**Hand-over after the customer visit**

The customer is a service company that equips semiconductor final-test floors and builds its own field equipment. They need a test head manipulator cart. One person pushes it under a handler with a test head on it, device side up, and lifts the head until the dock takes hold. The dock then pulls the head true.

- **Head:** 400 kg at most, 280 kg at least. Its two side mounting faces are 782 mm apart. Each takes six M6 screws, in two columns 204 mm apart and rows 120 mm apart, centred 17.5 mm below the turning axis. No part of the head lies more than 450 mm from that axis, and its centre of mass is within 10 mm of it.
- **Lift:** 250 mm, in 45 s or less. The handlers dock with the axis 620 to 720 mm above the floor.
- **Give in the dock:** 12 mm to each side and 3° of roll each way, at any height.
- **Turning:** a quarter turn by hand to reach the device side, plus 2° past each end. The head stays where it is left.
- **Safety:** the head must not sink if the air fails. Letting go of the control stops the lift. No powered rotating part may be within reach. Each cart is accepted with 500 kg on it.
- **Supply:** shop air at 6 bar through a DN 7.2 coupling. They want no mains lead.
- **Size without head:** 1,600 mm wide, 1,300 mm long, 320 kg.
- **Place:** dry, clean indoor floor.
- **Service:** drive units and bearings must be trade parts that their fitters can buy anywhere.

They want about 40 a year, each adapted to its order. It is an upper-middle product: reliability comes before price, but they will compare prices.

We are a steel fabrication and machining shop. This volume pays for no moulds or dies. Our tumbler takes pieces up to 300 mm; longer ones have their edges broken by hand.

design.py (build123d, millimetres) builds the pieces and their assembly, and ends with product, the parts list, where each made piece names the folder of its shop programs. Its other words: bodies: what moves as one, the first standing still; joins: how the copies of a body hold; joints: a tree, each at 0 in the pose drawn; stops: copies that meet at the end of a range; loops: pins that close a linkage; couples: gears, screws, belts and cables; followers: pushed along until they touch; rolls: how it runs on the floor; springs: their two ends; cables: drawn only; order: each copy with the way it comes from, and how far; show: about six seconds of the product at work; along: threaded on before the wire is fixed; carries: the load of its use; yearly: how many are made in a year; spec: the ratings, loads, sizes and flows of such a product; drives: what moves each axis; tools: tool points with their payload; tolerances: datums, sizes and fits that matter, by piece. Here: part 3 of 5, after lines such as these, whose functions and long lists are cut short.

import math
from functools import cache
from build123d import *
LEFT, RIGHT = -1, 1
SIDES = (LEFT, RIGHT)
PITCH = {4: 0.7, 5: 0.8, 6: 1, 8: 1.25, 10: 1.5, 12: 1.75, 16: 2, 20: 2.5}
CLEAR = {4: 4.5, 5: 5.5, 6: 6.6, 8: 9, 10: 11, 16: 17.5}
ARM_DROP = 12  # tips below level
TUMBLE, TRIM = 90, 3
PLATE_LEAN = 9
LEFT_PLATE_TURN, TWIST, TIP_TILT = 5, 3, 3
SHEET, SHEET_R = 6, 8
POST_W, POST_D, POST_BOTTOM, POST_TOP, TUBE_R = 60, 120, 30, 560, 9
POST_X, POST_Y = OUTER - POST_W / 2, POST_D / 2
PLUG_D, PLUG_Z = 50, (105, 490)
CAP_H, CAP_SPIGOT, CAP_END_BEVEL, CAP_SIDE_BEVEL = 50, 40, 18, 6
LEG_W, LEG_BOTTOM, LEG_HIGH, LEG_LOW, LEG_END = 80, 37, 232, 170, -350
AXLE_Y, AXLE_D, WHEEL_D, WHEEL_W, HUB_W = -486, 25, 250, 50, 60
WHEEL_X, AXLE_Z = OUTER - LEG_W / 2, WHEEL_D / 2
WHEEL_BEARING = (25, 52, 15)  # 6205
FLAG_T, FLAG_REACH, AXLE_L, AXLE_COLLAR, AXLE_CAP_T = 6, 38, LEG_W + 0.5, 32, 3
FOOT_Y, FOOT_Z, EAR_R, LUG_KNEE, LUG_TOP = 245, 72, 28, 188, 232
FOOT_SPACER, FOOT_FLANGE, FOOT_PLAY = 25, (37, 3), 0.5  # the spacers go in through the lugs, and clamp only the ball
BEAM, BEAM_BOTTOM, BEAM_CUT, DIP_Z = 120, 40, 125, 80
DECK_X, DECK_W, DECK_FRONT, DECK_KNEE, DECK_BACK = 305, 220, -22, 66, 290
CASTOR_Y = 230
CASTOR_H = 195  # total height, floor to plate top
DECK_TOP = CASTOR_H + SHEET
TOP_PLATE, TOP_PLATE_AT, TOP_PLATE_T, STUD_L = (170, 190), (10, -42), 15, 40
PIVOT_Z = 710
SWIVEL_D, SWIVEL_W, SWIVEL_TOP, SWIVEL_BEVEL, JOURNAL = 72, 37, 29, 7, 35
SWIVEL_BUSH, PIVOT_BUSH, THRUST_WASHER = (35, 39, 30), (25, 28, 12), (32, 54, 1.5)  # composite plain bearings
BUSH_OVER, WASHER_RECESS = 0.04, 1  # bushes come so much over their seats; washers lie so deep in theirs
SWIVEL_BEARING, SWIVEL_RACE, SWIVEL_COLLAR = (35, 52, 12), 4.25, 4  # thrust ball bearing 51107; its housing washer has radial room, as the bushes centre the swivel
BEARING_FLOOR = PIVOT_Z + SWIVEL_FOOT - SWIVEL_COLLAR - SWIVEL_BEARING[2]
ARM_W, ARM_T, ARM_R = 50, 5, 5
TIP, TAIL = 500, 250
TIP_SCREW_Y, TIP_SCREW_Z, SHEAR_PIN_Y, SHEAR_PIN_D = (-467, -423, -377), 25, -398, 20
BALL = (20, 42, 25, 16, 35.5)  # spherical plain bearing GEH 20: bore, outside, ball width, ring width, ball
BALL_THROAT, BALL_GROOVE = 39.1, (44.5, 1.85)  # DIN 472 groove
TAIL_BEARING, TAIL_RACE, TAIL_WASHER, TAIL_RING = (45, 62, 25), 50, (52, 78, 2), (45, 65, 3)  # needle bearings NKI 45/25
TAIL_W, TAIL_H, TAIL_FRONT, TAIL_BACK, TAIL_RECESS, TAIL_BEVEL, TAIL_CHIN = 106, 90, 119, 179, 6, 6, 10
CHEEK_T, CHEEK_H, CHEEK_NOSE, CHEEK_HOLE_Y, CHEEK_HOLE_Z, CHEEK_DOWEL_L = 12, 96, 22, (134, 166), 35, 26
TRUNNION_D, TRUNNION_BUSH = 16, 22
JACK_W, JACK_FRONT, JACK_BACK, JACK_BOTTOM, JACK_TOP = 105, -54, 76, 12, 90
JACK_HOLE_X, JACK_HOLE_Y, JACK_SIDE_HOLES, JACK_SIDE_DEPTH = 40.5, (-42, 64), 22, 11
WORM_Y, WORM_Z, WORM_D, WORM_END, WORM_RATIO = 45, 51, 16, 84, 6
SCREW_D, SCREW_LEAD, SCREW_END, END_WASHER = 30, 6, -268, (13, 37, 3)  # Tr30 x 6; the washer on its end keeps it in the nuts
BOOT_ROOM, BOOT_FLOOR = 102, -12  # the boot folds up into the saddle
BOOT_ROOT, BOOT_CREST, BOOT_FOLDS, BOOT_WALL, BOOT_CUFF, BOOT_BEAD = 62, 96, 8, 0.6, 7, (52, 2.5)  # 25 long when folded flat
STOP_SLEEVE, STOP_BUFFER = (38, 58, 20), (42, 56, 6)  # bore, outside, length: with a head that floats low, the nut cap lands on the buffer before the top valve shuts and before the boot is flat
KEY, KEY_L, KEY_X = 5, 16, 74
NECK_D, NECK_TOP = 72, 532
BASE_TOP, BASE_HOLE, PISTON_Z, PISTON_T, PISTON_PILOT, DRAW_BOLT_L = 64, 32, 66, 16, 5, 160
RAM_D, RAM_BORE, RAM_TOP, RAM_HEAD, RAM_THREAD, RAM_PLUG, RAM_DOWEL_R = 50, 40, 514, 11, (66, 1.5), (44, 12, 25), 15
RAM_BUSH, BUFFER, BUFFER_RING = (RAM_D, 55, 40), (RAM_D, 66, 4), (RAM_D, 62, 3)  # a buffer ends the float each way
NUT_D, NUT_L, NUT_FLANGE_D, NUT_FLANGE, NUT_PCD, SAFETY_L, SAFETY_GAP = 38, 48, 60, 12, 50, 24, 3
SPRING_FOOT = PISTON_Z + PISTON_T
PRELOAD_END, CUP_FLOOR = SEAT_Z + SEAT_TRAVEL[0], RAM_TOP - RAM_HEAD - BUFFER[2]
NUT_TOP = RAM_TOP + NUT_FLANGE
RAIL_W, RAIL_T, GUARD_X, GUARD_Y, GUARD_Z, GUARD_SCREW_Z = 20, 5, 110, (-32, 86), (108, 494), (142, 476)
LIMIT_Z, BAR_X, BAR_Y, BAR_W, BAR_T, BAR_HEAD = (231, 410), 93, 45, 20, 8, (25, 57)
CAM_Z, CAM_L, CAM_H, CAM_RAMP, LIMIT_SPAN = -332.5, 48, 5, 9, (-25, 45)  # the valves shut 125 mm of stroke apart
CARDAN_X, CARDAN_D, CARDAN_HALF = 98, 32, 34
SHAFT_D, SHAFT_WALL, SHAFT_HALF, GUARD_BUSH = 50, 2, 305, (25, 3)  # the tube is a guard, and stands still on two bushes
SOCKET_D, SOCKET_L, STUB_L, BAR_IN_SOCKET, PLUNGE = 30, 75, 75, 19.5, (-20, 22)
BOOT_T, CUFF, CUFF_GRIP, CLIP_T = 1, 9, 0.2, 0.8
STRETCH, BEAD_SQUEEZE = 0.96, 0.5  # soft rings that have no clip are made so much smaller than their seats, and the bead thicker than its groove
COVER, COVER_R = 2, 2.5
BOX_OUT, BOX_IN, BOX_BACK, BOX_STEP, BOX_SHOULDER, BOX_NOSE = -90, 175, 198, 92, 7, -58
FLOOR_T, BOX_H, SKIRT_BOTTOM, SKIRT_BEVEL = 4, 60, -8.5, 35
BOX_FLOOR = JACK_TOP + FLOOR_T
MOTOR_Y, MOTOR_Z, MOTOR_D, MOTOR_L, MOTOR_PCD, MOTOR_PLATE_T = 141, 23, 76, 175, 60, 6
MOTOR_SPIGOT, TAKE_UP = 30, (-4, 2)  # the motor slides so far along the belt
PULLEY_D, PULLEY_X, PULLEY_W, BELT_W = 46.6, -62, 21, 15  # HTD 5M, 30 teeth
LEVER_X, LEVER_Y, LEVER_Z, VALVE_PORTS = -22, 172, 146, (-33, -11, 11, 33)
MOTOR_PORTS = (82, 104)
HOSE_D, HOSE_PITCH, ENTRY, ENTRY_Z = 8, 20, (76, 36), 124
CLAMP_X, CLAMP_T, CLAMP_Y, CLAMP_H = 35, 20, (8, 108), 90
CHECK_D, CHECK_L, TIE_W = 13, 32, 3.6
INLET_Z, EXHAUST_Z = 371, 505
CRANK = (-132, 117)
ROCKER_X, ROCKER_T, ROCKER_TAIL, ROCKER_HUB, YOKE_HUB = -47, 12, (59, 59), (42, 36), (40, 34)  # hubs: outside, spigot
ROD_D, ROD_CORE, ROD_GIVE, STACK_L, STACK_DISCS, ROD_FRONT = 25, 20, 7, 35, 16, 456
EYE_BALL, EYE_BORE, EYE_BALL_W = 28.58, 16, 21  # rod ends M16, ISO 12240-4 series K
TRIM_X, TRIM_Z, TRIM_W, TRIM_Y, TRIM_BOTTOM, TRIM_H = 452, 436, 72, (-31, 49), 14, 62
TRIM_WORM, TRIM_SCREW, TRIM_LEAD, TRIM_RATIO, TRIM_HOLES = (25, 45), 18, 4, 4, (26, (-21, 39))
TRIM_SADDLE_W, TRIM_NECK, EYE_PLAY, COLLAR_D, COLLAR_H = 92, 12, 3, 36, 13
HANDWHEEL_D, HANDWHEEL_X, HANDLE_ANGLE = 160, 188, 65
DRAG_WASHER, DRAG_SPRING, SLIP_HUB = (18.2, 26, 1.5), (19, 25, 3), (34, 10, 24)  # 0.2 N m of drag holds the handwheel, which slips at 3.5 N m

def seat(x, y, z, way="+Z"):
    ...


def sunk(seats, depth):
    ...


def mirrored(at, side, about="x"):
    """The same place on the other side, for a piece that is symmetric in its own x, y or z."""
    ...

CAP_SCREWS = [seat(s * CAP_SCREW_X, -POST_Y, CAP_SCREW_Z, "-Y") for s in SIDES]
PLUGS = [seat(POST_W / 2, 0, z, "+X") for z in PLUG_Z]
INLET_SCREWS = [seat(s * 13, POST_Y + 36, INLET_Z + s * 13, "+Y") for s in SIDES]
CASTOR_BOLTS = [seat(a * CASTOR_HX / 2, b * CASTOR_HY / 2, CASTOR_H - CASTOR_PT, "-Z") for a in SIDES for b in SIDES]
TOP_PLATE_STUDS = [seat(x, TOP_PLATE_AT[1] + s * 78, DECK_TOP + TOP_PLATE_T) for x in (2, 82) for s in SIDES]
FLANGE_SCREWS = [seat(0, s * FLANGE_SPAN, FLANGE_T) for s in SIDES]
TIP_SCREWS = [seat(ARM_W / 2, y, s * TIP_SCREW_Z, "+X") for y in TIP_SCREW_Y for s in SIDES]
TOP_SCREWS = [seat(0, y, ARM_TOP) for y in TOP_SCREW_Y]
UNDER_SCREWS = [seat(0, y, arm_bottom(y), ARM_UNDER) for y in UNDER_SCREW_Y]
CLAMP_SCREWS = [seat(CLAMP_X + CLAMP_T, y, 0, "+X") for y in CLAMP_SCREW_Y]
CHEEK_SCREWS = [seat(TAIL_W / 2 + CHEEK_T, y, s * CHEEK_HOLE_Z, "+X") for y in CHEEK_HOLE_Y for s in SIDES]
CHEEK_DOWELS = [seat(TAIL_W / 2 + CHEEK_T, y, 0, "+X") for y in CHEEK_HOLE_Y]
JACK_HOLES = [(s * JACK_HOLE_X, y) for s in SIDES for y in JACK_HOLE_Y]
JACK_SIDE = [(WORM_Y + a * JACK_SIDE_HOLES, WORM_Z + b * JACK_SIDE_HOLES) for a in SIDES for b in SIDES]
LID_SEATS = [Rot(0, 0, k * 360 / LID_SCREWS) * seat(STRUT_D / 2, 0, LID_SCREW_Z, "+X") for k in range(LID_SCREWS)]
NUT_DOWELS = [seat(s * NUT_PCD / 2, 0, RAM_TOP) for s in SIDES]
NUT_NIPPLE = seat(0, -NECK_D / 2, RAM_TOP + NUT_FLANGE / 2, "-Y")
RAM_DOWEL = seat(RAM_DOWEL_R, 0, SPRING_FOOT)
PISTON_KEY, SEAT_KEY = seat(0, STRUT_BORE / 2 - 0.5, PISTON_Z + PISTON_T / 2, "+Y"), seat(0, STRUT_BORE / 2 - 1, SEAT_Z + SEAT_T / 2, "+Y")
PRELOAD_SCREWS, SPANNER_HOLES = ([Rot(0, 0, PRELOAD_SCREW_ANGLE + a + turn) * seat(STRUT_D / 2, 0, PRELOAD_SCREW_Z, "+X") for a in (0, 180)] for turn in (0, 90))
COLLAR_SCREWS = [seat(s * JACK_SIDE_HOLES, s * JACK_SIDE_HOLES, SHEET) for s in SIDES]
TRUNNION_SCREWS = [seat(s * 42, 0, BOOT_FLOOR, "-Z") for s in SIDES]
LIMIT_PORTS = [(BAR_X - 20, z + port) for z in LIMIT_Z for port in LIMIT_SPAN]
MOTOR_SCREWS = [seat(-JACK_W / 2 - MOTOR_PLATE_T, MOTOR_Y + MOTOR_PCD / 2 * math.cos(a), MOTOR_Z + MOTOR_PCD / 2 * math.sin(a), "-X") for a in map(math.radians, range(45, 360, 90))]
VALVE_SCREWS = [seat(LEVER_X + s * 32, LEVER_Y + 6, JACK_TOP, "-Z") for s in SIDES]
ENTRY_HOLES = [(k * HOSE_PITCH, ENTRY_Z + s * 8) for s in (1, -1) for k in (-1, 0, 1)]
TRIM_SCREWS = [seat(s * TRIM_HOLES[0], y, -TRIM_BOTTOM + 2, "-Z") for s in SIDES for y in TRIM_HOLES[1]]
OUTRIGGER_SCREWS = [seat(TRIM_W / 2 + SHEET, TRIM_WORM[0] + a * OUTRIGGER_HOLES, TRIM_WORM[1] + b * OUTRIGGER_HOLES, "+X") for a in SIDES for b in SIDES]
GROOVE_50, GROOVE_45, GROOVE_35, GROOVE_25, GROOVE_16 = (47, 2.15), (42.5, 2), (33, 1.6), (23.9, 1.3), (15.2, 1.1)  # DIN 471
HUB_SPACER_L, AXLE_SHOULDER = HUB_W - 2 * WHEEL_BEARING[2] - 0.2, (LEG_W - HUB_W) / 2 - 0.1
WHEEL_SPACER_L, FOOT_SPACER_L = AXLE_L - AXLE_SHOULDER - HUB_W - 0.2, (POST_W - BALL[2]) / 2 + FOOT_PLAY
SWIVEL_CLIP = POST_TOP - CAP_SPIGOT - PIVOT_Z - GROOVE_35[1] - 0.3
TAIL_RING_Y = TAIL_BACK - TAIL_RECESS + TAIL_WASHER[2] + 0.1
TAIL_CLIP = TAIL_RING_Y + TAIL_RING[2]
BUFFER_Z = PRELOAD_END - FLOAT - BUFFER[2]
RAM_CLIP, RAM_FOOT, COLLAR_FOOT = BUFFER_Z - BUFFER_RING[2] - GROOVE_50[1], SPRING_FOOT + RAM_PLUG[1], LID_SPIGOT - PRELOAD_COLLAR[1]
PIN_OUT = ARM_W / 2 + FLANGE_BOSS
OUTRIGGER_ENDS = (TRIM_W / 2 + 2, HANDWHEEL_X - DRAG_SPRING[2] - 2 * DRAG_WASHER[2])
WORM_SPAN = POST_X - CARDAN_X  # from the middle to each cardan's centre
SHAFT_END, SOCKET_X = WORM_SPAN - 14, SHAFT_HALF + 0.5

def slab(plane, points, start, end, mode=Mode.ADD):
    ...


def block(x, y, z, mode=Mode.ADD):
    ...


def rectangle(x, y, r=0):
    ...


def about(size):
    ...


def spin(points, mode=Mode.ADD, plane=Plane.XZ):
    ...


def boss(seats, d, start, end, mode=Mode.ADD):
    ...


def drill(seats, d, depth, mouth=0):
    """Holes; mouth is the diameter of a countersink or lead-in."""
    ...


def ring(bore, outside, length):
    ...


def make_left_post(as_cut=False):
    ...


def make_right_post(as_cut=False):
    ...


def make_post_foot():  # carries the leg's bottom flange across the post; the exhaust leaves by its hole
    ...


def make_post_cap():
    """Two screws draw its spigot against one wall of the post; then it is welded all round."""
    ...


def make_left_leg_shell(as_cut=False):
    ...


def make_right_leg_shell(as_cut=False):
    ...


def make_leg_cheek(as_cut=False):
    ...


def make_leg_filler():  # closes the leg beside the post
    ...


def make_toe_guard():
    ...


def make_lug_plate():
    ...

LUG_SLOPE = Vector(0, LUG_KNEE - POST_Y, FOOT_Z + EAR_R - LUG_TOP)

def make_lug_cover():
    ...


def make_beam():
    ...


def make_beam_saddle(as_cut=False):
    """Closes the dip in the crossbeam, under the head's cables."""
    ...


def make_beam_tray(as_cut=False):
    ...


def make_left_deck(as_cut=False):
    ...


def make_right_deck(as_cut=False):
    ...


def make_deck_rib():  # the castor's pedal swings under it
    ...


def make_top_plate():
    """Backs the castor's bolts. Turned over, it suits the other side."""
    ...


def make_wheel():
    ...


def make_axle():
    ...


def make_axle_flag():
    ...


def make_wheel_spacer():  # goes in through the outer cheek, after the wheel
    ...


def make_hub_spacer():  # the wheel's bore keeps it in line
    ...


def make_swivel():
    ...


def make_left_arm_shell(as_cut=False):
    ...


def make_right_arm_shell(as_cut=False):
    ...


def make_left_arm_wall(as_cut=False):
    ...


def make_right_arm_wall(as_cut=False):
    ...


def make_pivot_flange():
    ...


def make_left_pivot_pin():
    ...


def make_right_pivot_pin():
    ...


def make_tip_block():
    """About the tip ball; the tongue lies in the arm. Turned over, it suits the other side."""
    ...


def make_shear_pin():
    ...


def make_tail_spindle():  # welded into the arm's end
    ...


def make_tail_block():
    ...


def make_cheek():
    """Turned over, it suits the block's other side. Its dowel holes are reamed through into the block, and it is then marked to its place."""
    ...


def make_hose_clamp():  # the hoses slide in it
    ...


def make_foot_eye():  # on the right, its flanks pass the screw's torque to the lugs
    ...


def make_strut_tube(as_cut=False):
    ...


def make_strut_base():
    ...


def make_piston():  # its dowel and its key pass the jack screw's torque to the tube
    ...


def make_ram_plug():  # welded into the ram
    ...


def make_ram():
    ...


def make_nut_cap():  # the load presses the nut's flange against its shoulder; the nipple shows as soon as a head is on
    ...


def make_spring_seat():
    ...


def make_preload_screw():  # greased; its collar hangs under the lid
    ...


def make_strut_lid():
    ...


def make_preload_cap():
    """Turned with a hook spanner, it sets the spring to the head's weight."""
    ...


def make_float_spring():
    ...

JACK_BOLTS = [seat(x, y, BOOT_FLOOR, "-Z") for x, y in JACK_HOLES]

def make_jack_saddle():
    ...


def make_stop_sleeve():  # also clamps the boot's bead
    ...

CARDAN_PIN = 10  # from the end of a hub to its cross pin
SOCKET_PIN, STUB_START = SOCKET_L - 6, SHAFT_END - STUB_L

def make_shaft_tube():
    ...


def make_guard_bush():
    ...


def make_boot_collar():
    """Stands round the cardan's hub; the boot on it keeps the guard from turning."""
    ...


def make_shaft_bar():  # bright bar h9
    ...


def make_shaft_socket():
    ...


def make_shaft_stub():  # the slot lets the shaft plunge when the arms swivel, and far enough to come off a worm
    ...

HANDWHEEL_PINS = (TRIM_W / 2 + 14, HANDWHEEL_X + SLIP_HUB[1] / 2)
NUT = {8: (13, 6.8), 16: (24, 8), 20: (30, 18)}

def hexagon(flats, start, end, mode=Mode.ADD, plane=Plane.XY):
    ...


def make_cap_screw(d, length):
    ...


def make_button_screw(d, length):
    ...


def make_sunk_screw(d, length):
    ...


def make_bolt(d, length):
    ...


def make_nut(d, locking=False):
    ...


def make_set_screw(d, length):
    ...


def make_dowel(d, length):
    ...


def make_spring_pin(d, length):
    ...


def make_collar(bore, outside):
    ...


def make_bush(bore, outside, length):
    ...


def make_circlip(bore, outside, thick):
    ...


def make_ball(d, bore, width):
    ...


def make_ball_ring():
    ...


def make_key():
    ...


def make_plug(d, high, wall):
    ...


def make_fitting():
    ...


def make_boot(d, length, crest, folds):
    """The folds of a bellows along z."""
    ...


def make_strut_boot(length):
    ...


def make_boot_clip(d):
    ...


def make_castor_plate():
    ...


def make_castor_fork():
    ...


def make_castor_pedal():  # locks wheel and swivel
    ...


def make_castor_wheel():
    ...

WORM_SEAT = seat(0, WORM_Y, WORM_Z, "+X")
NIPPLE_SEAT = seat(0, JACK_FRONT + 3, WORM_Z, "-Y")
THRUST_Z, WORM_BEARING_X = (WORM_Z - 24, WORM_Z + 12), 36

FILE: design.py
def make_jack_housing():
    with BuildPart() as housing:
        block(about(JACK_W), (JACK_FRONT, JACK_BACK), (JACK_BOTTOM, JACK_TOP))
        chamfer(housing.edges(), 2)
        boss([WORM_SEAT], 44, -JACK_W / 2 - 3, JACK_W / 2 + 3)
        spin(rectangle((34, 35), (JACK_TOP - 1, JACK_TOP)), Mode.SUBTRACT)  # the bearing cover's seam
        boss([Location()], 36, JACK_BOTTOM, JACK_TOP - 6, Mode.SUBTRACT)
        boss([Location()], 52, THRUST_Z[0], THRUST_Z[1] + 12, Mode.SUBTRACT)
        boss([Location()], 70, WORM_Z - 12, WORM_Z + 12, Mode.SUBTRACT)
        boss([WORM_SEAT], 17.1, -JACK_W, JACK_W, Mode.SUBTRACT)
        boss([WORM_SEAT], 30, -WORM_BEARING_X, WORM_BEARING_X, Mode.SUBTRACT)
        for s in SIDES:
            boss([WORM_SEAT], 40, *sorted((s * WORM_BEARING_X, s * (WORM_BEARING_X + 12))), Mode.SUBTRACT)
            drill([seat(s * JACK_W / 2, y, z, (s, 0, 0)) for y, z in JACK_SIDE], 6, JACK_SIDE_DEPTH)
        drill([seat(x, y, JACK_BOTTOM, "-Z") for x, y in JACK_HOLES] + [seat(x, y, JACK_TOP) for x, y in JACK_HOLES], 10, 13)
        boss([NIPPLE_SEAT], 14, 0, 4, Mode.SUBTRACT)
        drill([NIPPLE_SEAT], 6, 8)
        drill([NIPPLE_SEAT], 3, 19)
    return housing.part


def make_grease_nipple():
    with BuildPart() as nipple:
        boss([Location()], 6, -5, 0)
        hexagon(9, 0, 3)
        drill([seat(0, 0, 3)], 2, 8, 6)  # funnel type, DIN 3405
    return nipple.part


def make_flush_nipple():
    with BuildPart() as nipple:
        boss([Location()], 6.05, -3.8, -0.2)
        drill([seat(0, 0, -0.2)], 2, 4, 4.5)
    return nipple.part


def make_jack_worm():
    with BuildPart() as worm:
        along = [seat(0, 0, 0, "+X")]
        boss(along, WORM_D, -WORM_END, WORM_END)
        boss(along, 17, -JACK_W / 2 - 3, JACK_W / 2 + 3)
        boss(along, 25, -WORM_BEARING_X + 0.1, WORM_BEARING_X - 0.1)
        for s in SIDES:
            block((s * KEY_X - KEY_L / 2, s * KEY_X + KEY_L / 2), about(KEY), (WORM_D / 2 - 3, WORM_D), Mode.SUBTRACT)
    return worm.part


SCREW_TIP = seat(0, 0, SCREW_END, "-Z")


def make_jack_screw():
    with BuildPart() as screw:
        spin([(0, SCREW_END), (SCREW_D / 2 - 3, SCREW_END), (SCREW_D / 2, SCREW_END + 3), (SCREW_D / 2, JACK_BOTTOM), (17.45, JACK_BOTTOM), (17.45, WORM_Z - 11.9), (32, WORM_Z - 11.9), (32, WORM_Z + 11.9), (17.45, WORM_Z + 11.9), (17.45, JACK_TOP - 8), (0, JACK_TOP - 8)])
        drill([SCREW_TIP], 12, 26)  # ordered with a tapped end
    return screw.part


SAFETY_TOP = NUT_TOP - NUT_L - SAFETY_GAP


def make_jack_nut():
    with BuildPart() as nut:
        spin([(SCREW_D / 2, NUT_TOP), (NUT_FLANGE_D / 2, NUT_TOP), (NUT_FLANGE_D / 2, RAM_TOP), (NUT_D / 2, RAM_TOP), (NUT_D / 2, NUT_TOP - NUT_L), (SCREW_D / 2, NUT_TOP - NUT_L)])
        drill(sunk(NUT_DOWELS, -NUT_FLANGE), 5.2, NUT_FLANGE)
        drill([NUT_NIPPLE], 3, (NECK_D - SCREW_D) / 2 + 1)  # grease way
        block(about(NUT_FLANGE_D), about(8.2), (SAFETY_TOP, NUT_TOP - NUT_L + 6), Mode.SUBTRACT)
    return nut.part


def make_safety_nut():
    """Runs unloaded on two dogs under the jack nut, which sinks on to it if its own thread wears through."""
    with BuildPart() as nut:
        boss([Location()], NUT_D, SAFETY_TOP, NUT_TOP - NUT_L + 3)
        block(about(NUT_D), about(8), (SAFETY_TOP, NUT_TOP), Mode.INTERSECT)
        boss([Location()], NUT_D, SAFETY_TOP - SAFETY_L, SAFETY_TOP)
        boss([Location()], SCREW_D + 0.5, SAFETY_TOP - SAFETY_L, NUT_TOP, Mode.SUBTRACT)  # its thread runs clear of the screw's
    return nut.part


def make_worm_cap():  # under it a crank fits the worm, to wind down without air once the motor's brake is released by hand
    x = JACK_W / 2
    with BuildPart() as cap:
        slab(Plane.YZ, rectangle((WORM_Y - 28, WORM_Y + 28), (WORM_Z - 28, WORM_Z + 28), 6), x, x + 6)
        spin([(0, x + 6), (20, x + 6), (19, x + 50, 4), (0, x + 50)], plane=Plane((0, WORM_Y, WORM_Z), (0, 1, 0), (0, 0, -1)))
        boss([WORM_SEAT], 44.4, x, x + 3.5, Mode.SUBTRACT)
        boss([WORM_SEAT], 32, x, x + 47, Mode.SUBTRACT)
        drill([seat(x + 6, y, z, "+X") for y, z in JACK_SIDE[1:3]], CLEAR[6], 6)
    return cap.part


def keyway(start, end):
    block((start, end), about(KEY), (0, WORM_D / 2 + 2.3), Mode.SUBTRACT)


YOKE_SET_SCREW = seat(4.5 - CARDAN_HALF, 0, CARDAN_D / 2)


def make_cardan_yoke(keyed):
    """DIN 808 G; the hub lies toward -x, the ears on z."""
    along = [seat(0, 0, 0, "+X")]
    with BuildPart() as yoke:
        boss(along, CARDAN_D, -CARDAN_HALF, 7)
        for s in SIDES:
            block((-12, 8), (s * 7, s * CARDAN_D), about(2 * CARDAN_D), Mode.SUBTRACT)
        block((-12, 8), about(CARDAN_D), about(18.2), Mode.SUBTRACT)
        boss([Location()], 8.05, *about(CARDAN_D), Mode.SUBTRACT)
        boss(along, WORM_D, -CARDAN_HALF, -14, Mode.SUBTRACT)
        if keyed:
            keyway(-CARDAN_HALF, -14)
            drill([YOKE_SET_SCREW], 5, CARDAN_D / 2 - 9)
        else:
            boss([seat(CARDAN_PIN - CARDAN_HALF, 0, 0)], 5, *about(CARDAN_D), Mode.SUBTRACT)
    return yoke.part


def make_cardan_cross():
    with BuildPart() as cross:
        Box(14, 18, 18)
        boss([Location(), seat(0, 0, 0, "+Y")], 8, *about(CARDAN_D - 2))
    return cross.part


def make_pulley():
    """HTD 5M, 30 teeth, drawn at the tips of its teeth; along x."""
    along = [seat(0, 0, 0, "+X")]
    with BuildPart() as pulley:
        boss(along, PULLEY_D, *about(PULLEY_W))
        for s in SIDES:
            boss(along, PULLEY_D + 6, *sorted((s * PULLEY_W / 2, s * (PULLEY_W / 2 - 1.5))))
        boss(along, WORM_D, *about(PULLEY_W), Mode.SUBTRACT)
        keyway(*about(PULLEY_W))
        drill([seat(0, 0, PULLEY_D / 2)], 5, PULLEY_D / 2 - 8)
    return pulley.part


def make_belt():
    run = Vector(MOTOR_Y - WORM_Y, MOTOR_Z - WORM_Z)
    with BuildPart() as belt:
        with BuildSketch(Plane.YZ):
            with Locations(((MOTOR_Y + WORM_Y) / 2, (MOTOR_Z + WORM_Z) / 2)):
                for d, mode in ((PULLEY_D + 3.4, Mode.ADD), (PULLEY_D, Mode.SUBTRACT)):
                    SlotCenterToCenter(run.length, d, rotation=math.degrees(math.atan2(run.Y, run.X)), mode=mode)
        extrude(amount=BELT_W / 2, both=True)
    return belt.part


MOTOR_SEAT = seat(-JACK_W / 2, MOTOR_Y, MOTOR_Z, "+X")
MOTOR_FITTINGS = [seat(x, MOTOR_Y, MOTOR_Z + MOTOR_D / 2) for x in MOTOR_PORTS]
MOTOR_EXHAUST = MOTOR_SEAT * Pos(0, 0, MOTOR_L)
BRAKE_RELEASE = seat(68 - JACK_W / 2, MOTOR_Y, MOTOR_Z - MOTOR_D / 2, "-Z")


def make_motor():
    with BuildPart() as motor:
        boss([MOTOR_SEAT], MOTOR_D, 0, 55)  # planetary gear
        boss([MOTOR_SEAT], MOTOR_D - 4, 55, 80)  # spring brake, which the air in either port lifts
        boss([BRAKE_RELEASE], 13, -4, 0)  # the screw of its hand release, reached with a key from under the skirt
        drill([BRAKE_RELEASE], 6, 4)
        boss([MOTOR_SEAT], MOTOR_D - 10, 80, MOTOR_L - 55)  # vane chamber
        boss([MOTOR_SEAT], MOTOR_D, MOTOR_L - 55, MOTOR_L)  # port block
        boss([MOTOR_SEAT], MOTOR_SPIGOT, -4, 0)
        boss([MOTOR_SEAT], WORM_D + 0.1, -4, 50, Mode.SUBTRACT)
        drill(sunk(MOTOR_SCREWS, MOTOR_PLATE_T), 6, 12)
        drill(MOTOR_FITTINGS, 9.73, 9)
        drill([MOTOR_EXHAUST], 13.16, 11)
    return motor.part


def make_motor_shaft():
    with BuildPart() as shaft:
        boss([seat(0, 0, 0, "+X")], WORM_D, -WORM_END, -JACK_W / 2 + 49.8)
        block((-KEY_X - KEY_L / 2, -KEY_X + KEY_L / 2), about(KEY), (WORM_D / 2 - 3, WORM_D), Mode.SUBTRACT)
    return shaft.part


LEVER_SEAT = seat(LEVER_X, LEVER_Y, LEVER_Z, "+X")
VALVE_FITTINGS = [seat(LEVER_X + x, LEVER_Y - 15, ENTRY_Z - 6, "-Y") for x in VALVE_PORTS]
LEVER_THROW = 15


def make_lever_valve():
    with BuildPart() as valve:
        block((LEVER_X - 44, LEVER_X + 44), (LEVER_Y - 15, LEVER_Y + 15), (BOX_FLOOR, LEVER_Z - 10))
        block((LEVER_X - 9, LEVER_X + 9), (LEVER_Y - 8, LEVER_Y + 8), (LEVER_Z - 10, LEVER_Z + 6))
        block((LEVER_X - 4.1, LEVER_X + 4.1), (LEVER_Y - 8, LEVER_Y + 8), (LEVER_Z - 7, LEVER_Z + 6), Mode.SUBTRACT)
        boss([LEVER_SEAT], 4, -9, 9)
        drill(VALVE_FITTINGS, 9.73, 9)
        drill(sunk(VALVE_SCREWS, FLOOR_T), 5, 10)
    return valve.part


def make_lever():
    with BuildPart() as lever:
        boss([seat(0, 0, 0, "+X")], 12, -4, 4)
        spin([(0, 4), (3, 4), (3, 11), (8, 11), (7, 17), (3, 26), (0, 26)])
        boss([Location()], 6, 26, 60)
        with Locations((0, 0, 66)):
            Sphere(9)
        boss([seat(0, 0, 0, "+X")], 4.1, -5, 5, Mode.SUBTRACT)
    return lever.part


ROLLER_Y, ROLLER_D = BAR_Y - BAR_W / 2 - CAM_H + 3, 10  # the cam presses it in by 3; the valve is shut at 2


def make_limit_valve():
    with BuildPart() as valve:
        block((BAR_X - 26, GUARD_X - COVER), (-16, 14), (LIMIT_SPAN[0] - 7, LIMIT_SPAN[1] + 7))
        drill([seat(BAR_X, 14, 0, "+Y")], 8.1, 14)
        drill([seat(GUARD_X - COVER, 0, s * 10, "+X") for s in SIDES], 4, 9)
        drill([seat(x, -16, z - LIMIT_Z[0], "-Y") for x, z in LIMIT_PORTS[:2]], HOSE_D, 14)
    return valve.part


def make_limit_roller():
    with BuildPart() as roller:
        boss([seat(BAR_X, 0, 0, "+Y")], 8, 3, ROLLER_Y - ROLLER_D / 2 - 1)
        boss([seat(BAR_X, ROLLER_Y - ROLLER_D / 2, 0, "+X")], ROLLER_D, -5, 5)
    return roller.part


INLET_FITTING = seat(0, POST_Y + 22, INLET_Z + 20)


def make_inlet_valve():
    with BuildPart() as valve:
        block(about(40), (POST_Y, POST_Y + 36), (INLET_Z - 20, INLET_Z + 20))
        boss([seat(20, POST_Y + 18, INLET_Z, "+X")], 22, 0, 12)  # shut-off knob
        boss([seat(0, POST_Y + 36, INLET_Z, "+Y")], 18, 0, 9)  # lockable knob of the regulator
        boss([seat(0, POST_Y + 22, INLET_Z - 20, "-Z")], 12, 0, 14)  # coupling plug DN 7.2 for the shop's air
        drill([seat(0, POST_Y + 22, INLET_Z - 34, "-Z")], 7.2, 50)
        drill([INLET_FITTING], 9.73, 9)
        drill(INLET_SCREWS, CLEAR[5], 36)
    return valve.part


def make_grommet(d, wall):
    with BuildPart() as grommet:
        spin([(HOSE_D / 2, 2), (d / 2 + 2, 2), (d / 2 + 2, 0), (d / 2, 0), (d / 2, -wall), (d / 2 + 1, -wall), (d / 2, -wall - 2), (HOSE_D / 2, -wall - 2)])
    return grommet.part


def make_hose_entry():
    with BuildPart() as entry:
        for grow, start, end in ((4, 0, 3), (0, -COVER, 0), (1, -COVER - 2, -COVER)):
            slab(Plane.XZ, rectangle(about(ENTRY[0] + 2 * grow), (ENTRY_Z - ENTRY[1] / 2 - grow, ENTRY_Z + ENTRY[1] / 2 + grow), 6), start - BOX_NOSE, end - BOX_NOSE)
        drill([seat(x, BOX_NOSE - 3, z, "-Y") for x, z in ENTRY_HOLES], HOSE_D + 1, 8)
    return entry.part


def make_check_valve():
    with BuildPart() as valve:
        boss([Location()], CHECK_D, *about(CHECK_L - 6))
        boss([Location()], CHECK_D - 2, *about(CHECK_L))  # release collars
        Hole(HOSE_D / 2, CHECK_L)
    return valve.part


def make_cable_tie():
    with BuildPart() as tie:
        spin(rectangle((HOSE_D / 2, HOSE_D / 2 + 1), about(TIE_W)))
        block((HOSE_D / 2 + 0.5, HOSE_D / 2 + 4.5), about(5), about(TIE_W + 2))
    return tie.part

def make_disc_stack():
    rise, inner, outer = STACK_L / STACK_DISCS, 10.2, 20
    cone = rise - 1.5
    bore = [p for k in range(1, STACK_DISCS, 2) for p in ((inner, k * rise - cone), (outer - 1, k * rise), (inner, k * rise + cone))]
    rim = [p for k in range(2, STACK_DISCS, 2) for p in ((outer, k * rise - cone), (inner + 1, k * rise), (outer, k * rise + cone))]
    with BuildPart() as stack:
        spin([(inner, 0), *bore, (inner, STACK_L), (inner + 2, STACK_L), (outer, STACK_L - cone), *rim[::-1], (outer, cone), (inner + 2, 0)])
    return stack.part


TRIM_SEAT = seat(0, TRIM_WORM[0], TRIM_WORM[1], "+X")


def make_trim_housing():
    top = TRIM_BOTTOM + TRIM_H
    with BuildPart() as housing:
        block(about(TRIM_W), TRIM_Y, (TRIM_BOTTOM, top))
        chamfer(housing.edges(), 1.5)
        boss([Location()], 30, top, top + TRIM_NECK)
        boss([Location()], TRIM_SCREW + 0.4, 0, top + TRIM_NECK, Mode.SUBTRACT)
        boss([Location()], 26.1, TRIM_BOTTOM + 6, top - 6, Mode.SUBTRACT)
        boss([Location()], 38, TRIM_WORM[1] - 8, TRIM_WORM[1] + 8, Mode.SUBTRACT)
        boss([TRIM_SEAT], 11.1, -TRIM_W, TRIM_W, Mode.SUBTRACT)
        boss([TRIM_SEAT], 16, -20, 20, Mode.SUBTRACT)
        drill(sunk(TRIM_SCREWS, 2 * TRIM_BOTTOM - 2), 8, 13)
        drill(sunk(OUTRIGGER_SCREWS, SHEET), 5, 11)
    return housing.part


def make_trim_wheel():
    with BuildPart() as wheel:
        boss([Location()], 26, TRIM_BOTTOM + 6.1, TRIM_BOTTOM + TRIM_H - 6.1)
        boss([Location()], 35, TRIM_WORM[1] - 7, TRIM_WORM[1] + 7)
        Hole(TRIM_SCREW / 2 + 0.05, 2 * TRIM_H)
    return wheel.part


def make_trim_worm():
    with BuildPart() as worm:
        boss([Location()], 11, -TRIM_W / 2 - 24, TRIM_W / 2 + 24)
        boss([Location()], 14, -19.9, 19.9)
        drill([seat(0, 10, HANDWHEEL_PINS[0], "+Y")], 4, 20)  # ordered with a cross hole
    return worm.part


TRIM_REACH = PIVOT_Z + ROCKER_TAIL[1] - TRIM_Z
TRIM_SHOULDER = TRIM_REACH - 64 - NUT[16][1]


def trim_stroke(tumble):
    return (Vector(ROCKER_TAIL).rotate(Axis.Z, -tumble) - Vector(ROCKER_TAIL[0], TRIM_Z - PIVOT_Z)).length - TRIM_REACH


# Two collars on the screw stop the tumble short of the parallelogram's dead points
COLLAR_Z = (2 - TRIM_BOTTOM - trim_stroke(-TRIM) - COLLAR_H, TRIM_BOTTOM + TRIM_H + TRIM_NECK - trim_stroke(TUMBLE + TRIM))


def make_trim_screw():
    with BuildPart() as screw:
        boss([Location()], TRIM_SCREW, -32, TRIM_SHOULDER - 2)
        boss([Location()], 16, TRIM_SHOULDER - 2, TRIM_REACH - 40)
    return screw.part


HANDLE_R, RIM_Z = HANDWHEEL_D / 2 - 12, 48


def make_handwheel():
    """Two spokes, dished, with its handle on x."""
    with BuildPart() as wheel:
        spin(rectangle((HANDWHEEL_D / 2 - 18, HANDWHEEL_D / 2), (RIM_Z - 11, RIM_Z + 11), 6))
        spin([(SLIP_HUB[2] / 2, SLIP_HUB[1]), (17.5, SLIP_HUB[1]), (19, 28), (SLIP_HUB[2] / 2, 28)])
        for s in SIDES:
            slab(Plane.XZ, [(s * 13.5, SLIP_HUB[1] + 1), (s * HANDLE_R, RIM_Z - 8), (s * HANDLE_R, RIM_Z + 6), (s * 13.5, 27)], -11, 11)
        handle = Plane((HANDLE_R, 0, RIM_Z), (1, 0, 0), (0, -1, 0))
        spin([(0, 0), (10, 0), (10, 14), (7, 20), (8, 38), (12, 52, 30), (11, 82, 6), (0, 82)], plane=handle)
    return wheel.part


def make_slip_hub():
    stub, length, core = SLIP_HUB
    with BuildPart() as hub:
        spin([(7, 0), (stub / 2, 0), (stub / 2, length), (core / 2, length), (core / 2, 28), (7, 28)])
        drill([seat(0, 20, HANDWHEEL_PINS[1] - HANDWHEEL_X, "+Y")], 4, 40)
    return hub.part


# ---------------------------------------------------------------- places
def ground(side):
    return Location()


def at_post(side):
    return Pos(side * POST_X, 0, 0)


def at_leg(side):
    return Pos(side * WHEEL_X, 0, 0)


def at_castor(side):
    return Pos(side * DECK_X, CASTOR_Y, 0)


def at_pivot(side):
    return Pos(side * POST_X, 0, PIVOT_Z)


def at_arm(side):
    return at_pivot(side) * Rot(ARM_DROP, 0, 0)


def at_tip(side):
    return at_arm(side) * Pos(0, -TIP, 0)


def at_carrier(side):
    return Pos(at_tip(side).position) * Rot(LEFT_PLATE_TURN * (side == LEFT), 0, 0) * Rot(0, -side * PLATE_LEAN, 0)


STRUT_LINE = (at_arm(RIGHT) * Pos(0, TAIL, 0)).position - Vector(POST_X, FOOT_Y, FOOT_Z)


def at_strut(side):
    return Pos(side * POST_X, FOOT_Y, FOOT_Z) * Rot(math.degrees(math.atan2(-STRUT_LINE.Y, STRUT_LINE.Z)), 0, 0)


def at_head(side):
    return at_strut(side) * Pos(0, 0, STRUT_LINE.length)


def at_worm(side):
    return at_head(side) * Pos(0, WORM_Y, WORM_Z)


def at_shaft(side):
    return at_worm(RIGHT) * Pos(-POST_X, 0, 0)


def at_trim(side):
    return Pos(TRIM_X, ROCKER_TAIL[0], TRIM_Z)


YOKE_AT, CRANK_AT = (at_pivot(RIGHT) * Pos(0, *CRANK)).position, (at_carrier(RIGHT) * Pos(0, *CRANK)).position
ROD_LINE = CRANK_AT - YOKE_AT


def at_yoke(side):
    """y runs back along the rod, x outboard."""
    return Pos(YOKE_AT) * Rot(math.degrees(math.atan2(-ROD_LINE.Z, -ROD_LINE.Y)), 0, 0)


def at_rod(side):
    """z runs forward along the rod, y up its cross pin."""
    return Plane(YOKE_AT, x_dir=Plane(at_yoke(side)).z_dir.cross(ROD_LINE), z_dir=ROD_LINE).location


NAME = {LEFT: "left", RIGHT: "right"}
COPIES = {}  # name: [(side, body, place), ...]


def both(frame, *seats, about="x"):
    return [(s, frame(s) * mirrored(at, s, about)) for s in SIDES for at in seats or [Location()]]


def left(frame, *seats):
    return [(LEFT, frame(LEFT) * at) for at in seats or [Location()]]


def right(frame, *seats):
    return [(RIGHT, frame(RIGHT) * at) for at in seats or [Location()]]


def fit(name, piece, body, places):
    """Copies of a piece on a body; a body that each side has is written with a * for the side."""
    COPIES.setdefault(name, []).extend((s, body.replace("*", NAME[s]), at) for s, at in places)
    return [at * piece for _, at in places]


def along(x, y=0, z=0):
    return seat(x, y, z, "+X")


def against(x, y=0, z=0):
    return seat(x, y, z, "-X")


def copies(name, side=None):
    return [f"{name}-{k + 1}" for k, (s, _, _) in enumerate(COPIES[name]) if side in (None, s)]


def one(name, side=None, k=0):
    return copies(name, side)[k]


def place(copy):
    name, _, number = copy.rpartition("-")
    return COPIES[name][int(number) - 1][2]


def point(at, x=0, y=0, z=0):
    return [round(v, 4) for v in (at * Pos(x, y, z)).position]


def way(at, x=0, y=0, z=0):
    return [round(v, 6) for v in ((at * Pos(x, y, z)).position - at.position).normalized()]


def put(name, side=None, travel=60, source=None):
    """Each copy comes along its own z, as a screw does, unless the way is given."""
    return [{"put": [c], "from": source or way(place(c), z=1), "travel": travel} for c in copies(name, side)]


def put_unit(names, side, source, travel=60):
    return [{"put": [c for name in names for c in copies(name, side)], "from": source, "travel": travel}]


def group(name, steps, source, travel):
    return [{"group": name, "steps": steps}, {"put": ["@" + name], "from": source, "travel": travel}]


def tapped(seats, d, depth, pitch=None):
    return [{"male": False, "d": d, "pitch": pitch or PITCH[d], "from": point(at), "to": point(at, z=-depth)} for at in seats]


def threaded(at, d, length, pitch=None):
    return [{"male": True, "d": d, "pitch": pitch or PITCH[d], "from": point(at), "to": point(at, z=-length)}]


UP, DOWN, BACK, FRONT = [0, 0, 1], [0, 0, -1], [0, 1, 0], [0, -1, 0]

if __name__ == "__main__":
    leg_inner, lug_x, eye_side = -LEG_W / 2, POST_W / 2 - SHEET / 2, BALL[2] / 2
    hub_half, bearing_w = HUB_W / 2, WHEEL_BEARING[2]
    bead_z, foot_face = BOOT_FLOOR - BOOT_BEAD[1], BALL[2] / 2 + FOOT_SPACER_L + FOOT_FLANGE[1]
    boot_start, boot_end = SHAFT_HALF - CUFF - 4, WORM_SPAN + CARDAN_HALF - 12
    pulley_x = PULLEY_X - PULLEY_W / 2 - 0.5
    oval = [along(ARM_W / 2) * Rot(0, 0, 90), against(-ARM_W / 2) * Rot(0, 0, 90)]
    trailing = Pos(0, 0, CASTOR_H) * Rot(0, 0, 90)
    cheeks = [Location(), Rot(0, 180, 0)]
    flag = against(leg_inner, AXLE_Y, AXLE_Z) * Rot(0, 0, -90)
    handwheel = along(0, *TRIM_WORM) * Rot(0, 0, HANDLE_ANGLE)
    ball_ring, ball = make_ball_ring(), make_ball(BALL[4], BALL[0], BALL[2])
    ball_clip, clip_35, clip_25 = make_circlip(37, BALL_GROOVE[0], 1.75), make_circlip(GROOVE_35[0], 42, 1.5), make_circlip(GROOVE_25[0], 31, 1.2)
    eye_ball, key, fitting = make_ball(EYE_BALL, EYE_BORE, EYE_BALL_W), make_key(), make_fitting()
    keyed_yoke, pinned_yoke, cross, stack = make_cardan_yoke(True), make_cardan_yoke(False), make_cardan_cross(), make_disc_stack()
    shaft_clip, strut_clip, pulley, roller = make_boot_clip(SHAFT_D + 1.6 * BOOT_T), make_boot_clip(NECK_D + 1.6 * BOOT_T), make_pulley(), make_limit_roller()
    shaft_boot, shaft_cuff = make_boot(SHAFT_D + 1.2 * BOOT_T, boot_end - boot_start, 82, 5), ring(SHAFT_D - CUFF_GRIP, SHAFT_D + 2 * BOOT_T, CUFF - 1)
    cardan = Pos(-CARDAN_X, 0, 0) * Rot(0, 0, 180)
    shaft_yoke = Pos(WORM_SPAN, 0, 0) * Rot(90, 0, 0)
    boot_collars = both(at_worm, against(-JACK_W / 2) * Rot(0, 0, 180))
    needles = [seat(0, y, 0, "+Y") for y in (TAIL_FRONT + WASHER_RECESS + 0.5, TAIL_BACK - TAIL_RECESS - 0.5 - TAIL_BEARING[2])]
    drag = TRIM_SEAT * Pos(0, 0, OUTRIGGER_ENDS[1])

    assembly = Compound(children=[
        *fit("Beam tray", make_beam_tray(), "frame", right(ground)),  # Beam tray
        *fit("Beam", make_beam(), "frame", both(ground, Pos(BEAM_CUT, 0, BEAM_BOTTOM + BEAM / 2), about="y")),  # Beam
        *fit("Beam saddle", make_beam_saddle(), "frame", right(ground)),  # Beam saddle
        *fit("Left post", make_left_post(), "frame", left(at_post)),  # Left post
        *fit("Right post", make_right_post(), "frame", right(at_post)),  # Right post
        *fit("Post foot", make_post_foot(), "frame", both(at_post)),  # Post foot
        *fit("Left leg shell", make_left_leg_shell(), "frame", left(at_leg)),  # Left leg shell
        *fit("Right leg shell", make_right_leg_shell(), "frame", right(at_leg)),  # Right leg shell
        *fit("Leg cheek", make_leg_cheek(), "frame", both(at_leg, Pos(leg_inner + SHEET / 2, 0, 0))),  # Leg cheek
        *fit("Leg filler", make_leg_filler(), "frame", both(at_leg, Pos(leg_inner + (LEG_W - POST_W + TUBE_R + SHEET) / 2, 0, 0))),  # Leg filler
        *fit("Toe guard", make_toe_guard(), "frame", both(at_leg)),  # Toe guard
        *fit("Lug plate", make_lug_plate(), "frame", both(at_post, Pos(lug_x, 0, 0), Pos(-lug_x, 0, 0))),  # Lug plate
        *fit("Lug cover", make_lug_cover(), "frame", both(at_post, Pos(0, POST_Y, LUG_TOP) * Rot(math.degrees(math.atan2(LUG_SLOPE.Z, LUG_SLOPE.Y)), 0, 0))),  # Lug cover
        *fit("Left deck", make_left_deck(), "frame", left(at_castor)),  # Left deck
        *fit("Right deck", make_right_deck(), "frame", right(at_castor)),  # Right deck
        *fit("Deck rib", make_deck_rib(), "frame", both(ground, *[Pos(DECK_X + s * (DECK_W - SHEET) / 2, 0, 0) for s in SIDES])),  # Deck rib
        *fit("Post plug", make_plug(PLUG_D, 2, SHEET), "frame", both(at_post, *PLUGS)),  # Post plug
        *fit("Top plate", make_top_plate(), "frame", both(at_castor, Pos(0, 0, DECK_TOP + TOP_PLATE_T / 2), about="z")),  # Top plate
        *fit("Top plate stud", make_set_screw(8, STUD_L), "frame", both(at_castor, *sunk(TOP_PLATE_STUDS, TOP_PLATE_T + SHEET - STUD_L))),  # Top plate stud
        *fit("Top plate washer", ring(8.4, 16, 1.6), "frame", both(at_castor, *TOP_PLATE_STUDS)),  # Top plate washer
        *fit("Top plate nut", make_nut(8), "frame", both(at_castor, *sunk(TOP_PLATE_STUDS, -1.6))),  # Top plate nut
        *fit("Castor plate", make_castor_plate(), "frame", both(at_castor, Pos(0, 0, CASTOR_H))),  # Castor plate
        *fit("Castor bolt", make_cap_screw(10, 25), "frame", both(at_castor, *CASTOR_BOLTS)),  # Castor bolt
        *fit("Castor fork", make_castor_fork(), "* castor", both(at_castor, trailing, about="y")),  # Castor fork
        *fit("Castor wheel", make_castor_wheel(), "* castor wheel", both(at_castor, trailing, about="y")),  # Castor wheel
        *fit("Castor pedal", make_castor_pedal(), "* pedal", both(at_castor, trailing, about="y")),  # Castor pedal
        *fit("Wheel", make_wheel(), "* wheel", both(at_leg, along(0, AXLE_Y, AXLE_Z))),  # Wheel
        *fit("Wheel bearing", ring(*WHEEL_BEARING), "* wheel", both(at_leg, along(hub_half - bearing_w, AXLE_Y, AXLE_Z), against(bearing_w - hub_half, AXLE_Y, AXLE_Z))),  # Wheel bearing
        *fit("Hub spacer", make_hub_spacer(), "frame", both(at_leg, along(-HUB_SPACER_L / 2, AXLE_Y, AXLE_Z))),  # Hub spacer
        *fit("Wheel spacer", make_wheel_spacer(), "frame", both(at_leg, along(leg_inner + AXLE_L, AXLE_Y, AXLE_Z))),  # Wheel spacer
        *fit("Axle", make_axle(), "frame", both(at_leg, along(leg_inner, AXLE_Y, AXLE_Z))),  # Axle
        *fit("Axle flag", make_axle_flag(), "frame", both(at_leg, flag)),  # Axle flag
        *fit("Flag screw", make_button_screw(6, 12), "frame", both(at_leg, flag * Pos(0, FLAG_REACH, FLAG_T))),  # Flag screw
        *fit("Axle screw", make_button_screw(10, 20), "frame", both(at_leg, along(leg_inner + AXLE_L + AXLE_CAP_T, AXLE_Y, AXLE_Z))),  # Axle screw
        *fit("Post cap", make_post_cap(), "frame", left(at_post, Rot(0, 0, 180)) + right(at_post)),  # Post cap
        *fit("Cap screw", make_sunk_screw(6, 20), "frame", left(at_post, *[Rot(0, 0, 180) * at for at in CAP_SCREWS]) + right(at_post, *CAP_SCREWS)),  # Cap screw
        *fit("Swivel bush", make_bush(*SWIVEL_BUSH), "frame", both(at_post, Pos(0, 0, POST_TOP - CAP_SPIGOT + 1), Pos(0, 0, BEARING_FLOOR - SWIVEL_BUSH[2] - 1))),  # Swivel bush
        *fit("Swivel bearing", ring(SWIVEL_BEARING[0] + 2, SWIVEL_BEARING[1], SWIVEL_BEARING[2] - SWIVEL_RACE), "frame", both(at_post, Pos(0, 0, BEARING_FLOOR))),  # Swivel bearing
        *fit("Swivel race", ring(SWIVEL_BEARING[0], SWIVEL_BEARING[1] - 0.2, SWIVEL_RACE), "* swivel", both(at_post, Pos(0, 0, BEARING_FLOOR + SWIVEL_BEARING[2] - SWIVEL_RACE))),  # Swivel race
        *fit("Swivel", make_swivel(), "* swivel", both(at_pivot)),  # Swivel
        *fit("Swivel circlip", clip_35, "* swivel", both(at_pivot, Pos(0, 0, SWIVEL_CLIP + 0.05))),  # Swivel circlip
        *fit("Thrust washer", ring(*THRUST_WASHER), "* swivel", both(at_pivot, along(SWIVEL_W / 2 - WASHER_RECESS), against(WASHER_RECESS - SWIVEL_W / 2))),  # Thrust washer
        *fit("Pivot bush", make_bush(*PIVOT_BUSH), "* arm", both(at_arm, along(PIN_OUT - PIVOT_BUSH[2]), against(PIVOT_BUSH[2] - PIN_OUT))),  # Pivot bush
        *fit("Left arm shell", make_left_arm_shell(), "* arm", left(at_arm)),  # Left arm shell
        *fit("Right arm shell", make_right_arm_shell(), "* arm", right(at_arm)),  # Right arm shell
        *fit("Left arm wall", make_left_arm_wall(), "* arm", left(at_arm)),  # Left arm wall
        *fit("Right arm wall", make_right_arm_wall(), "* arm", right(at_arm)),  # Right arm wall
        *fit("Tail spindle", make_tail_spindle(), "* arm", both(at_arm, seat(0, 0, 0, "+Y"))),  # Tail spindle
        *fit("Tail race", ring(TAIL_BEARING[0], TAIL_RACE, TAIL_BEARING[2]), "* arm", both(at_arm, *needles)),  # Tail race
        *fit("Tail ring", ring(TAIL_RING[0] + 0.05, *TAIL_RING[1:]), "* arm", both(at_arm, seat(0, TAIL_RING_Y, 0, "+Y"))),  # Tail ring
        *fit("Tail circlip", make_circlip(GROOVE_45[0], 53, 1.75), "* arm", both(at_arm, seat(0, TAIL_CLIP + 0.05, 0, "+Y"))),  # Tail circlip
        *fit("Left pivot pin", make_left_pivot_pin(), "* swivel", left(at_pivot, against(0))),  # Left pivot pin
        *fit("Right pivot pin", make_right_pivot_pin(), "* swivel", right(at_pivot, along(0))),  # Right pivot pin
        *fit("Pivot flange", make_pivot_flange(), "* arm", both(at_arm, *oval)),  # Pivot flange
        *fit("Flange screw", make_sunk_screw(5, 12), "* arm", both(at_arm, *[at * screw for at in oval for screw in FLANGE_SCREWS])),  # Flange screw
        *fit("Tip block", make_tip_block(), "* arm", both(at_tip, about="z")),  # Tip block
        *fit("Shear pin", make_shear_pin(), "* arm", both(at_arm, along(ARM_W / 2, SHEAR_PIN_Y))),  # Shear pin
        *fit("Shear pin washer", ring(10.5, 30, 2.5), "* arm", both(at_arm, against(-ARM_W / 2, SHEAR_PIN_Y))),  # Shear pin washer
        *fit("Shear pin screw", make_button_screw(10, 20), "* arm", both(at_arm, against(-ARM_W / 2 - 2.5, SHEAR_PIN_Y))),  # Shear pin screw
        *fit("Tip screw", make_cap_screw(8, 20), "* arm", both(at_arm, *TIP_SCREWS)),  # Tip screw
        *fit("Top screw", make_button_screw(8, 8), "* arm", both(at_arm, *TOP_SCREWS)),  # Top screw
        *fit("Under screw", make_button_screw(6, 8), "* arm", both(at_arm, *UNDER_SCREWS)),  # Under screw
        *fit("Tip ring", ball_ring, "* arm", both(at_tip, along(0))),  # Tip ring
        *fit("Tip circlip", ball_clip, "* arm", both(at_tip, along(BALL[3] / 2 + 0.05))),  # Tip circlip
        *fit("Hose clamp", make_hose_clamp(), "* arm", left(at_arm)),  # Hose clamp
        *fit("Clamp spacer", ring(5.3, 10, CLAMP_X - ARM_W / 2), "* arm", left(at_arm, *sunk(CLAMP_SCREWS, CLAMP_X + CLAMP_T - ARM_W / 2))),  # Clamp spacer
        *fit("Clamp screw", make_sunk_screw(5, 35), "* arm", left(at_arm, *CLAMP_SCREWS)),  # Clamp screw
        *fit("Tail block", make_tail_block(), "* tail", both(at_arm)),  # Tail block
        *fit("Tail bearing", make_bush(TAIL_RACE + 0.04, *TAIL_BEARING[1:]), "* tail", both(at_arm, *needles)),  # Tail bearing
        *fit("Tail washer", ring(*TAIL_WASHER), "* tail", both(at_arm, seat(0, TAIL_FRONT + WASHER_RECESS, 0, "-Y"), seat(0, TAIL_BACK - TAIL_RECESS, 0, "+Y"))),  # Tail washer
        *fit("Cheek", make_cheek(), "* tail", both(at_arm, *cheeks, about="z")),  # Cheek
        *fit("Cheek screw", make_sunk_screw(8, 30), "* tail", both(at_arm, *[at * screw for at in cheeks for screw in CHEEK_SCREWS])),  # Cheek screw
        *fit("Cheek dowel", make_dowel(10, CHEEK_DOWEL_L), "* tail", both(at_arm, *[at * dowel for at in cheeks for dowel in sunk(CHEEK_DOWELS, CHEEK_DOWEL_L)])),  # Cheek dowel
        *fit("Trunnion bush", make_bush(TRUNNION_D + 0.04, TRUNNION_BUSH, CHEEK_T), "* tail", both(at_arm, along(TAIL_W / 2, TAIL), against(-TAIL_W / 2, TAIL))),  # Trunnion bush
        *fit("Jack saddle", make_jack_saddle(), "* head", left(at_head) + right(at_head)),  # Jack saddle
        *fit("Trunnion", make_dowel(TRUNNION_D, 35), "* head", both(at_head, along(JACK_W / 2 - 22.5), against(22.5 - JACK_W / 2))),  # Trunnion
        *fit("Trunnion set screw", make_set_screw(4, 4), "* head", both(at_head, *TRUNNION_SCREWS)),  # Trunnion set screw
        *fit("Jack housing", make_jack_housing(), "* head", both(at_head)),  # Jack housing
        *fit("Jack thrust bearing", ring(35, 52, 12), "* head", both(at_head, *[Pos(0, 0, z) for z in THRUST_Z])),  # Jack thrust bearing
        *fit("Jack worm bearing", ring(17.05, 40, 12), "* head", both(at_worm, along(WORM_BEARING_X), against(-WORM_BEARING_X))),  # Jack worm bearing
        *fit("Jack nipple", make_grease_nipple(), "* head", both(at_head, NIPPLE_SEAT)),  # Jack nipple
        *fit("Jack bolt", make_cap_screw(10, 35), "* head", both(at_head, *JACK_BOLTS)),  # Jack bolt
        *fit("Stop sleeve", make_stop_sleeve(), "* head", both(at_head, Pos(0, 0, BOOT_FLOOR))),  # Stop sleeve
        *fit("Stop buffer", ring(STRETCH * STOP_BUFFER[0], *STOP_BUFFER[1:]), "* head", both(at_head, Pos(0, 0, BOOT_FLOOR - STOP_SLEEVE[2] - STOP_BUFFER[2]))),  # Stop buffer
        *fit("Boot collar", make_boot_collar(), "* head", boot_collars),  # Boot collar
        *fit("Collar screw", make_cap_screw(6, 16), "* head", [(s, at * screw) for s, at in boot_collars for screw in COLLAR_SCREWS]),  # Collar screw
        *fit("Worm cap", make_worm_cap(), "* head", right(at_head)),  # Worm cap
        *fit("Worm cap screw", make_cap_screw(6, 16), "* head", right(at_head, *[along(JACK_W / 2 + 6, y, z) for y, z in JACK_SIDE[1:3]])),  # Worm cap screw
        *fit("Jack screw", make_jack_screw(), "* screw", both(at_head)),  # Jack screw
        *fit("End washer", ring(*END_WASHER), "* screw", both(at_head, SCREW_TIP)),  # End washer
        *fit("End screw", make_cap_screw(12, 25), "* screw", both(at_head, *sunk([SCREW_TIP], -END_WASHER[2]))),  # End screw
        *fit("Jack worm", make_jack_worm(), "* worm", both(at_worm)),  # Jack worm
        *fit("Cardan key", key, "* worm", both(at_worm, Pos(-KEY_X, 0, 0))),  # Cardan key
        *fit("Cardan hub", keyed_yoke, "* worm", both(at_worm, cardan, about="y")),  # Cardan hub
        *fit("Cardan set screw", make_set_screw(5, 6), "* worm", both(at_worm, cardan * YOKE_SET_SCREW)),  # Cardan set screw
        *fit("Cardan cross", cross, "* cross", both(at_worm, cardan, about="y")),  # Cardan cross
        *fit("Cardan fork", pinned_yoke, "* shaft", both(at_shaft, shaft_yoke, about="y")),  # Cardan fork
        *fit("Cardan pin", make_spring_pin(5, 32), "* shaft", both(at_shaft, seat(WORM_SPAN - CARDAN_HALF + CARDAN_PIN, -16, 0, "+Y"))),  # Cardan pin
        *fit("Shaft bar", make_shaft_bar(), "left shaft", left(at_shaft, along(0))),  # Shaft bar
        *fit("Shaft collar", make_collar(WORM_D, 34), "left shaft", left(at_shaft, against(-SOCKET_X))),  # Shaft collar
        *fit("Shaft socket", make_shaft_socket(), "left shaft", left(at_shaft, along(SOCKET_X))),  # Shaft socket
        *fit("Socket pin", make_spring_pin(5, SOCKET_D), "left shaft", left(at_shaft, seat(SOCKET_X + CARDAN_PIN, -SOCKET_D / 2, 0, "+Y"))),  # Socket pin
        *fit("Plunge pin", make_dowel(5, SOCKET_D), "left shaft", left(at_shaft, seat(SOCKET_X + SOCKET_PIN, -SOCKET_D / 2, 0, "+Y"))),  # Plunge pin
        *fit("Shaft stub", make_shaft_stub(), "right shaft", right(at_shaft, along(STUB_START))),  # Shaft stub
        *fit("Shaft tube", make_shaft_tube(), "guard", left(at_shaft, along(GUARD_BUSH[1] - SHAFT_HALF))),  # Shaft tube
        *fit("Guard bush", make_guard_bush(), "guard", both(at_shaft, along(SHAFT_HALF))),  # Guard bush
        *fit("Shaft boot", shaft_boot, "left boot", left(at_shaft, along(-boot_end))),  # Shaft boot
        *fit("Shaft boot", shaft_boot, "guard", right(at_shaft, against(boot_end))),  # Shaft boot
        *fit("Hub cuff", shaft_cuff, "* head", both(at_shaft, against(boot_end))),  # Hub cuff
        *fit("Tube cuff", shaft_cuff, "guard", both(at_shaft, along(boot_start))),  # Tube cuff
        *fit("Tube clip", shaft_clip, "guard", both(at_shaft, along(boot_start + 1) * Rot(0, 0, 100))),  # Tube clip
        *fit("Hub clip", shaft_clip, "* head", both(at_shaft, along(boot_end - 7) * Rot(0, 0, 100))),  # Hub clip
        *fit("Jack nut", make_jack_nut(), "* ram", both(at_strut)),  # Jack nut
        *fit("Safety nut", make_safety_nut(), "* ram", both(at_strut)),  # Safety nut
        *fit("Nut dowel", make_dowel(5, 16), "* ram", both(at_strut, *sunk(NUT_DOWELS, 7))),  # Nut dowel
        *fit("Nut cap", make_nut_cap(), "* ram", both(at_strut)),  # Nut cap
        *fit("Nut nipple", make_flush_nipple(), "* ram", both(at_strut, NUT_NIPPLE)),  # Nut nipple
        *fit("Ram", make_ram(), "* ram", both(at_strut)),  # Ram
        *fit("Ram plug", make_ram_plug(), "* ram", left(at_strut) + right(at_strut)),  # Ram plug
        *fit("Float buffer", ring(STRETCH * BUFFER[0], *BUFFER[1:]), "* ram", both(at_strut, Pos(0, 0, CUP_FLOOR), Pos(0, 0, BUFFER_Z))),  # Float buffer
        *fit("Buffer ring", ring(*BUFFER_RING), "* ram", both(at_strut, Pos(0, 0, BUFFER_Z - BUFFER_RING[2]))),  # Buffer ring
        *fit("Ram circlip", make_circlip(GROOVE_50[0], 58, 2), "* ram", both(at_strut, Pos(0, 0, RAM_CLIP + 0.1))),  # Ram circlip
        *fit("Piston", make_piston(), "* ram", left(at_strut) + right(at_strut)),  # Piston
        *fit("Piston dowel", make_dowel(6, 20), "* ram", [(s, at_strut(s) * RAM_DOWEL * Pos(0, 0, -12)) for s in SIDES]),  # Piston dowel
        *fit("Piston key", make_cap_screw(6, 8), "* ram", both(at_strut, PISTON_KEY)),  # Piston key
        *fit("Draw bolt", make_bolt(16, DRAW_BOLT_L), "* ram", both(at_strut, seat(0, 0, PISTON_Z, "-Z"))),  # Draw bolt
        *fit("Float spring", make_float_spring(), "* strut", both(at_strut, Pos(0, 0, SPRING_FOOT))),  # Float spring
        *fit("Spring seat", make_spring_seat(), "* seat", both(at_strut)),  # Spring seat
        *fit("Seat key", make_cap_screw(6, 8), "* seat", both(at_strut, SEAT_KEY)),  # Seat key
        *fit("Preload screw", make_preload_screw(), "* preload", left(at_strut) + right(at_strut)),  # Preload screw
        *fit("Ram bush", make_bush(*RAM_BUSH), "* preload", both(at_strut, Pos(0, 0, CUP_FLOOR - RAM_BUSH[2]))),  # Ram bush
        *fit("Preload cap", make_preload_cap(), "* preload", left(at_strut) + right(at_strut)),  # Preload cap
        *fit("Preload set screw", make_set_screw(5, 20), "* preload", [(s, at_strut(s) * at) for s in SIDES for at in sunk(PRELOAD_SCREWS, 1)]),  # Preload set screw
        *fit("Strut tube", make_strut_tube(), "* strut", both(at_strut)),  # Strut tube
        *fit("Strut base", make_strut_base(), "* strut", both(at_strut)),  # Strut base
        *fit("Strut lid", make_strut_lid(), "* strut", both(at_strut)),  # Strut lid
        *fit("Strut screw", make_button_screw(8, 16), "* strut", both(at_strut, *LID_SEATS)),  # Strut screw
        *fit("Strut boot", make_strut_boot(STRUT_LINE.length + bead_z - BEAD_SQUEEZE / 2 - NECK_TOP), "* ram", both(at_strut, Pos(0, 0, NECK_TOP))),  # Strut boot
        *fit("Boot bead", ring(STRETCH * BOOT_BEAD[0], BOOT_ROOT, BOOT_BEAD[1] + BEAD_SQUEEZE), "* head", both(at_head, Pos(0, 0, bead_z - BEAD_SQUEEZE / 2))),  # Boot bead
        *fit("Boot clip", strut_clip, "* ram", both(at_strut, Pos(0, 0, NECK_TOP - BOOT_CUFF) * Rot(0, 0, 90))),  # Boot clip

        *fit("Foot eye", make_foot_eye(), "* strut", both(at_strut, about="y")),  # Foot eye
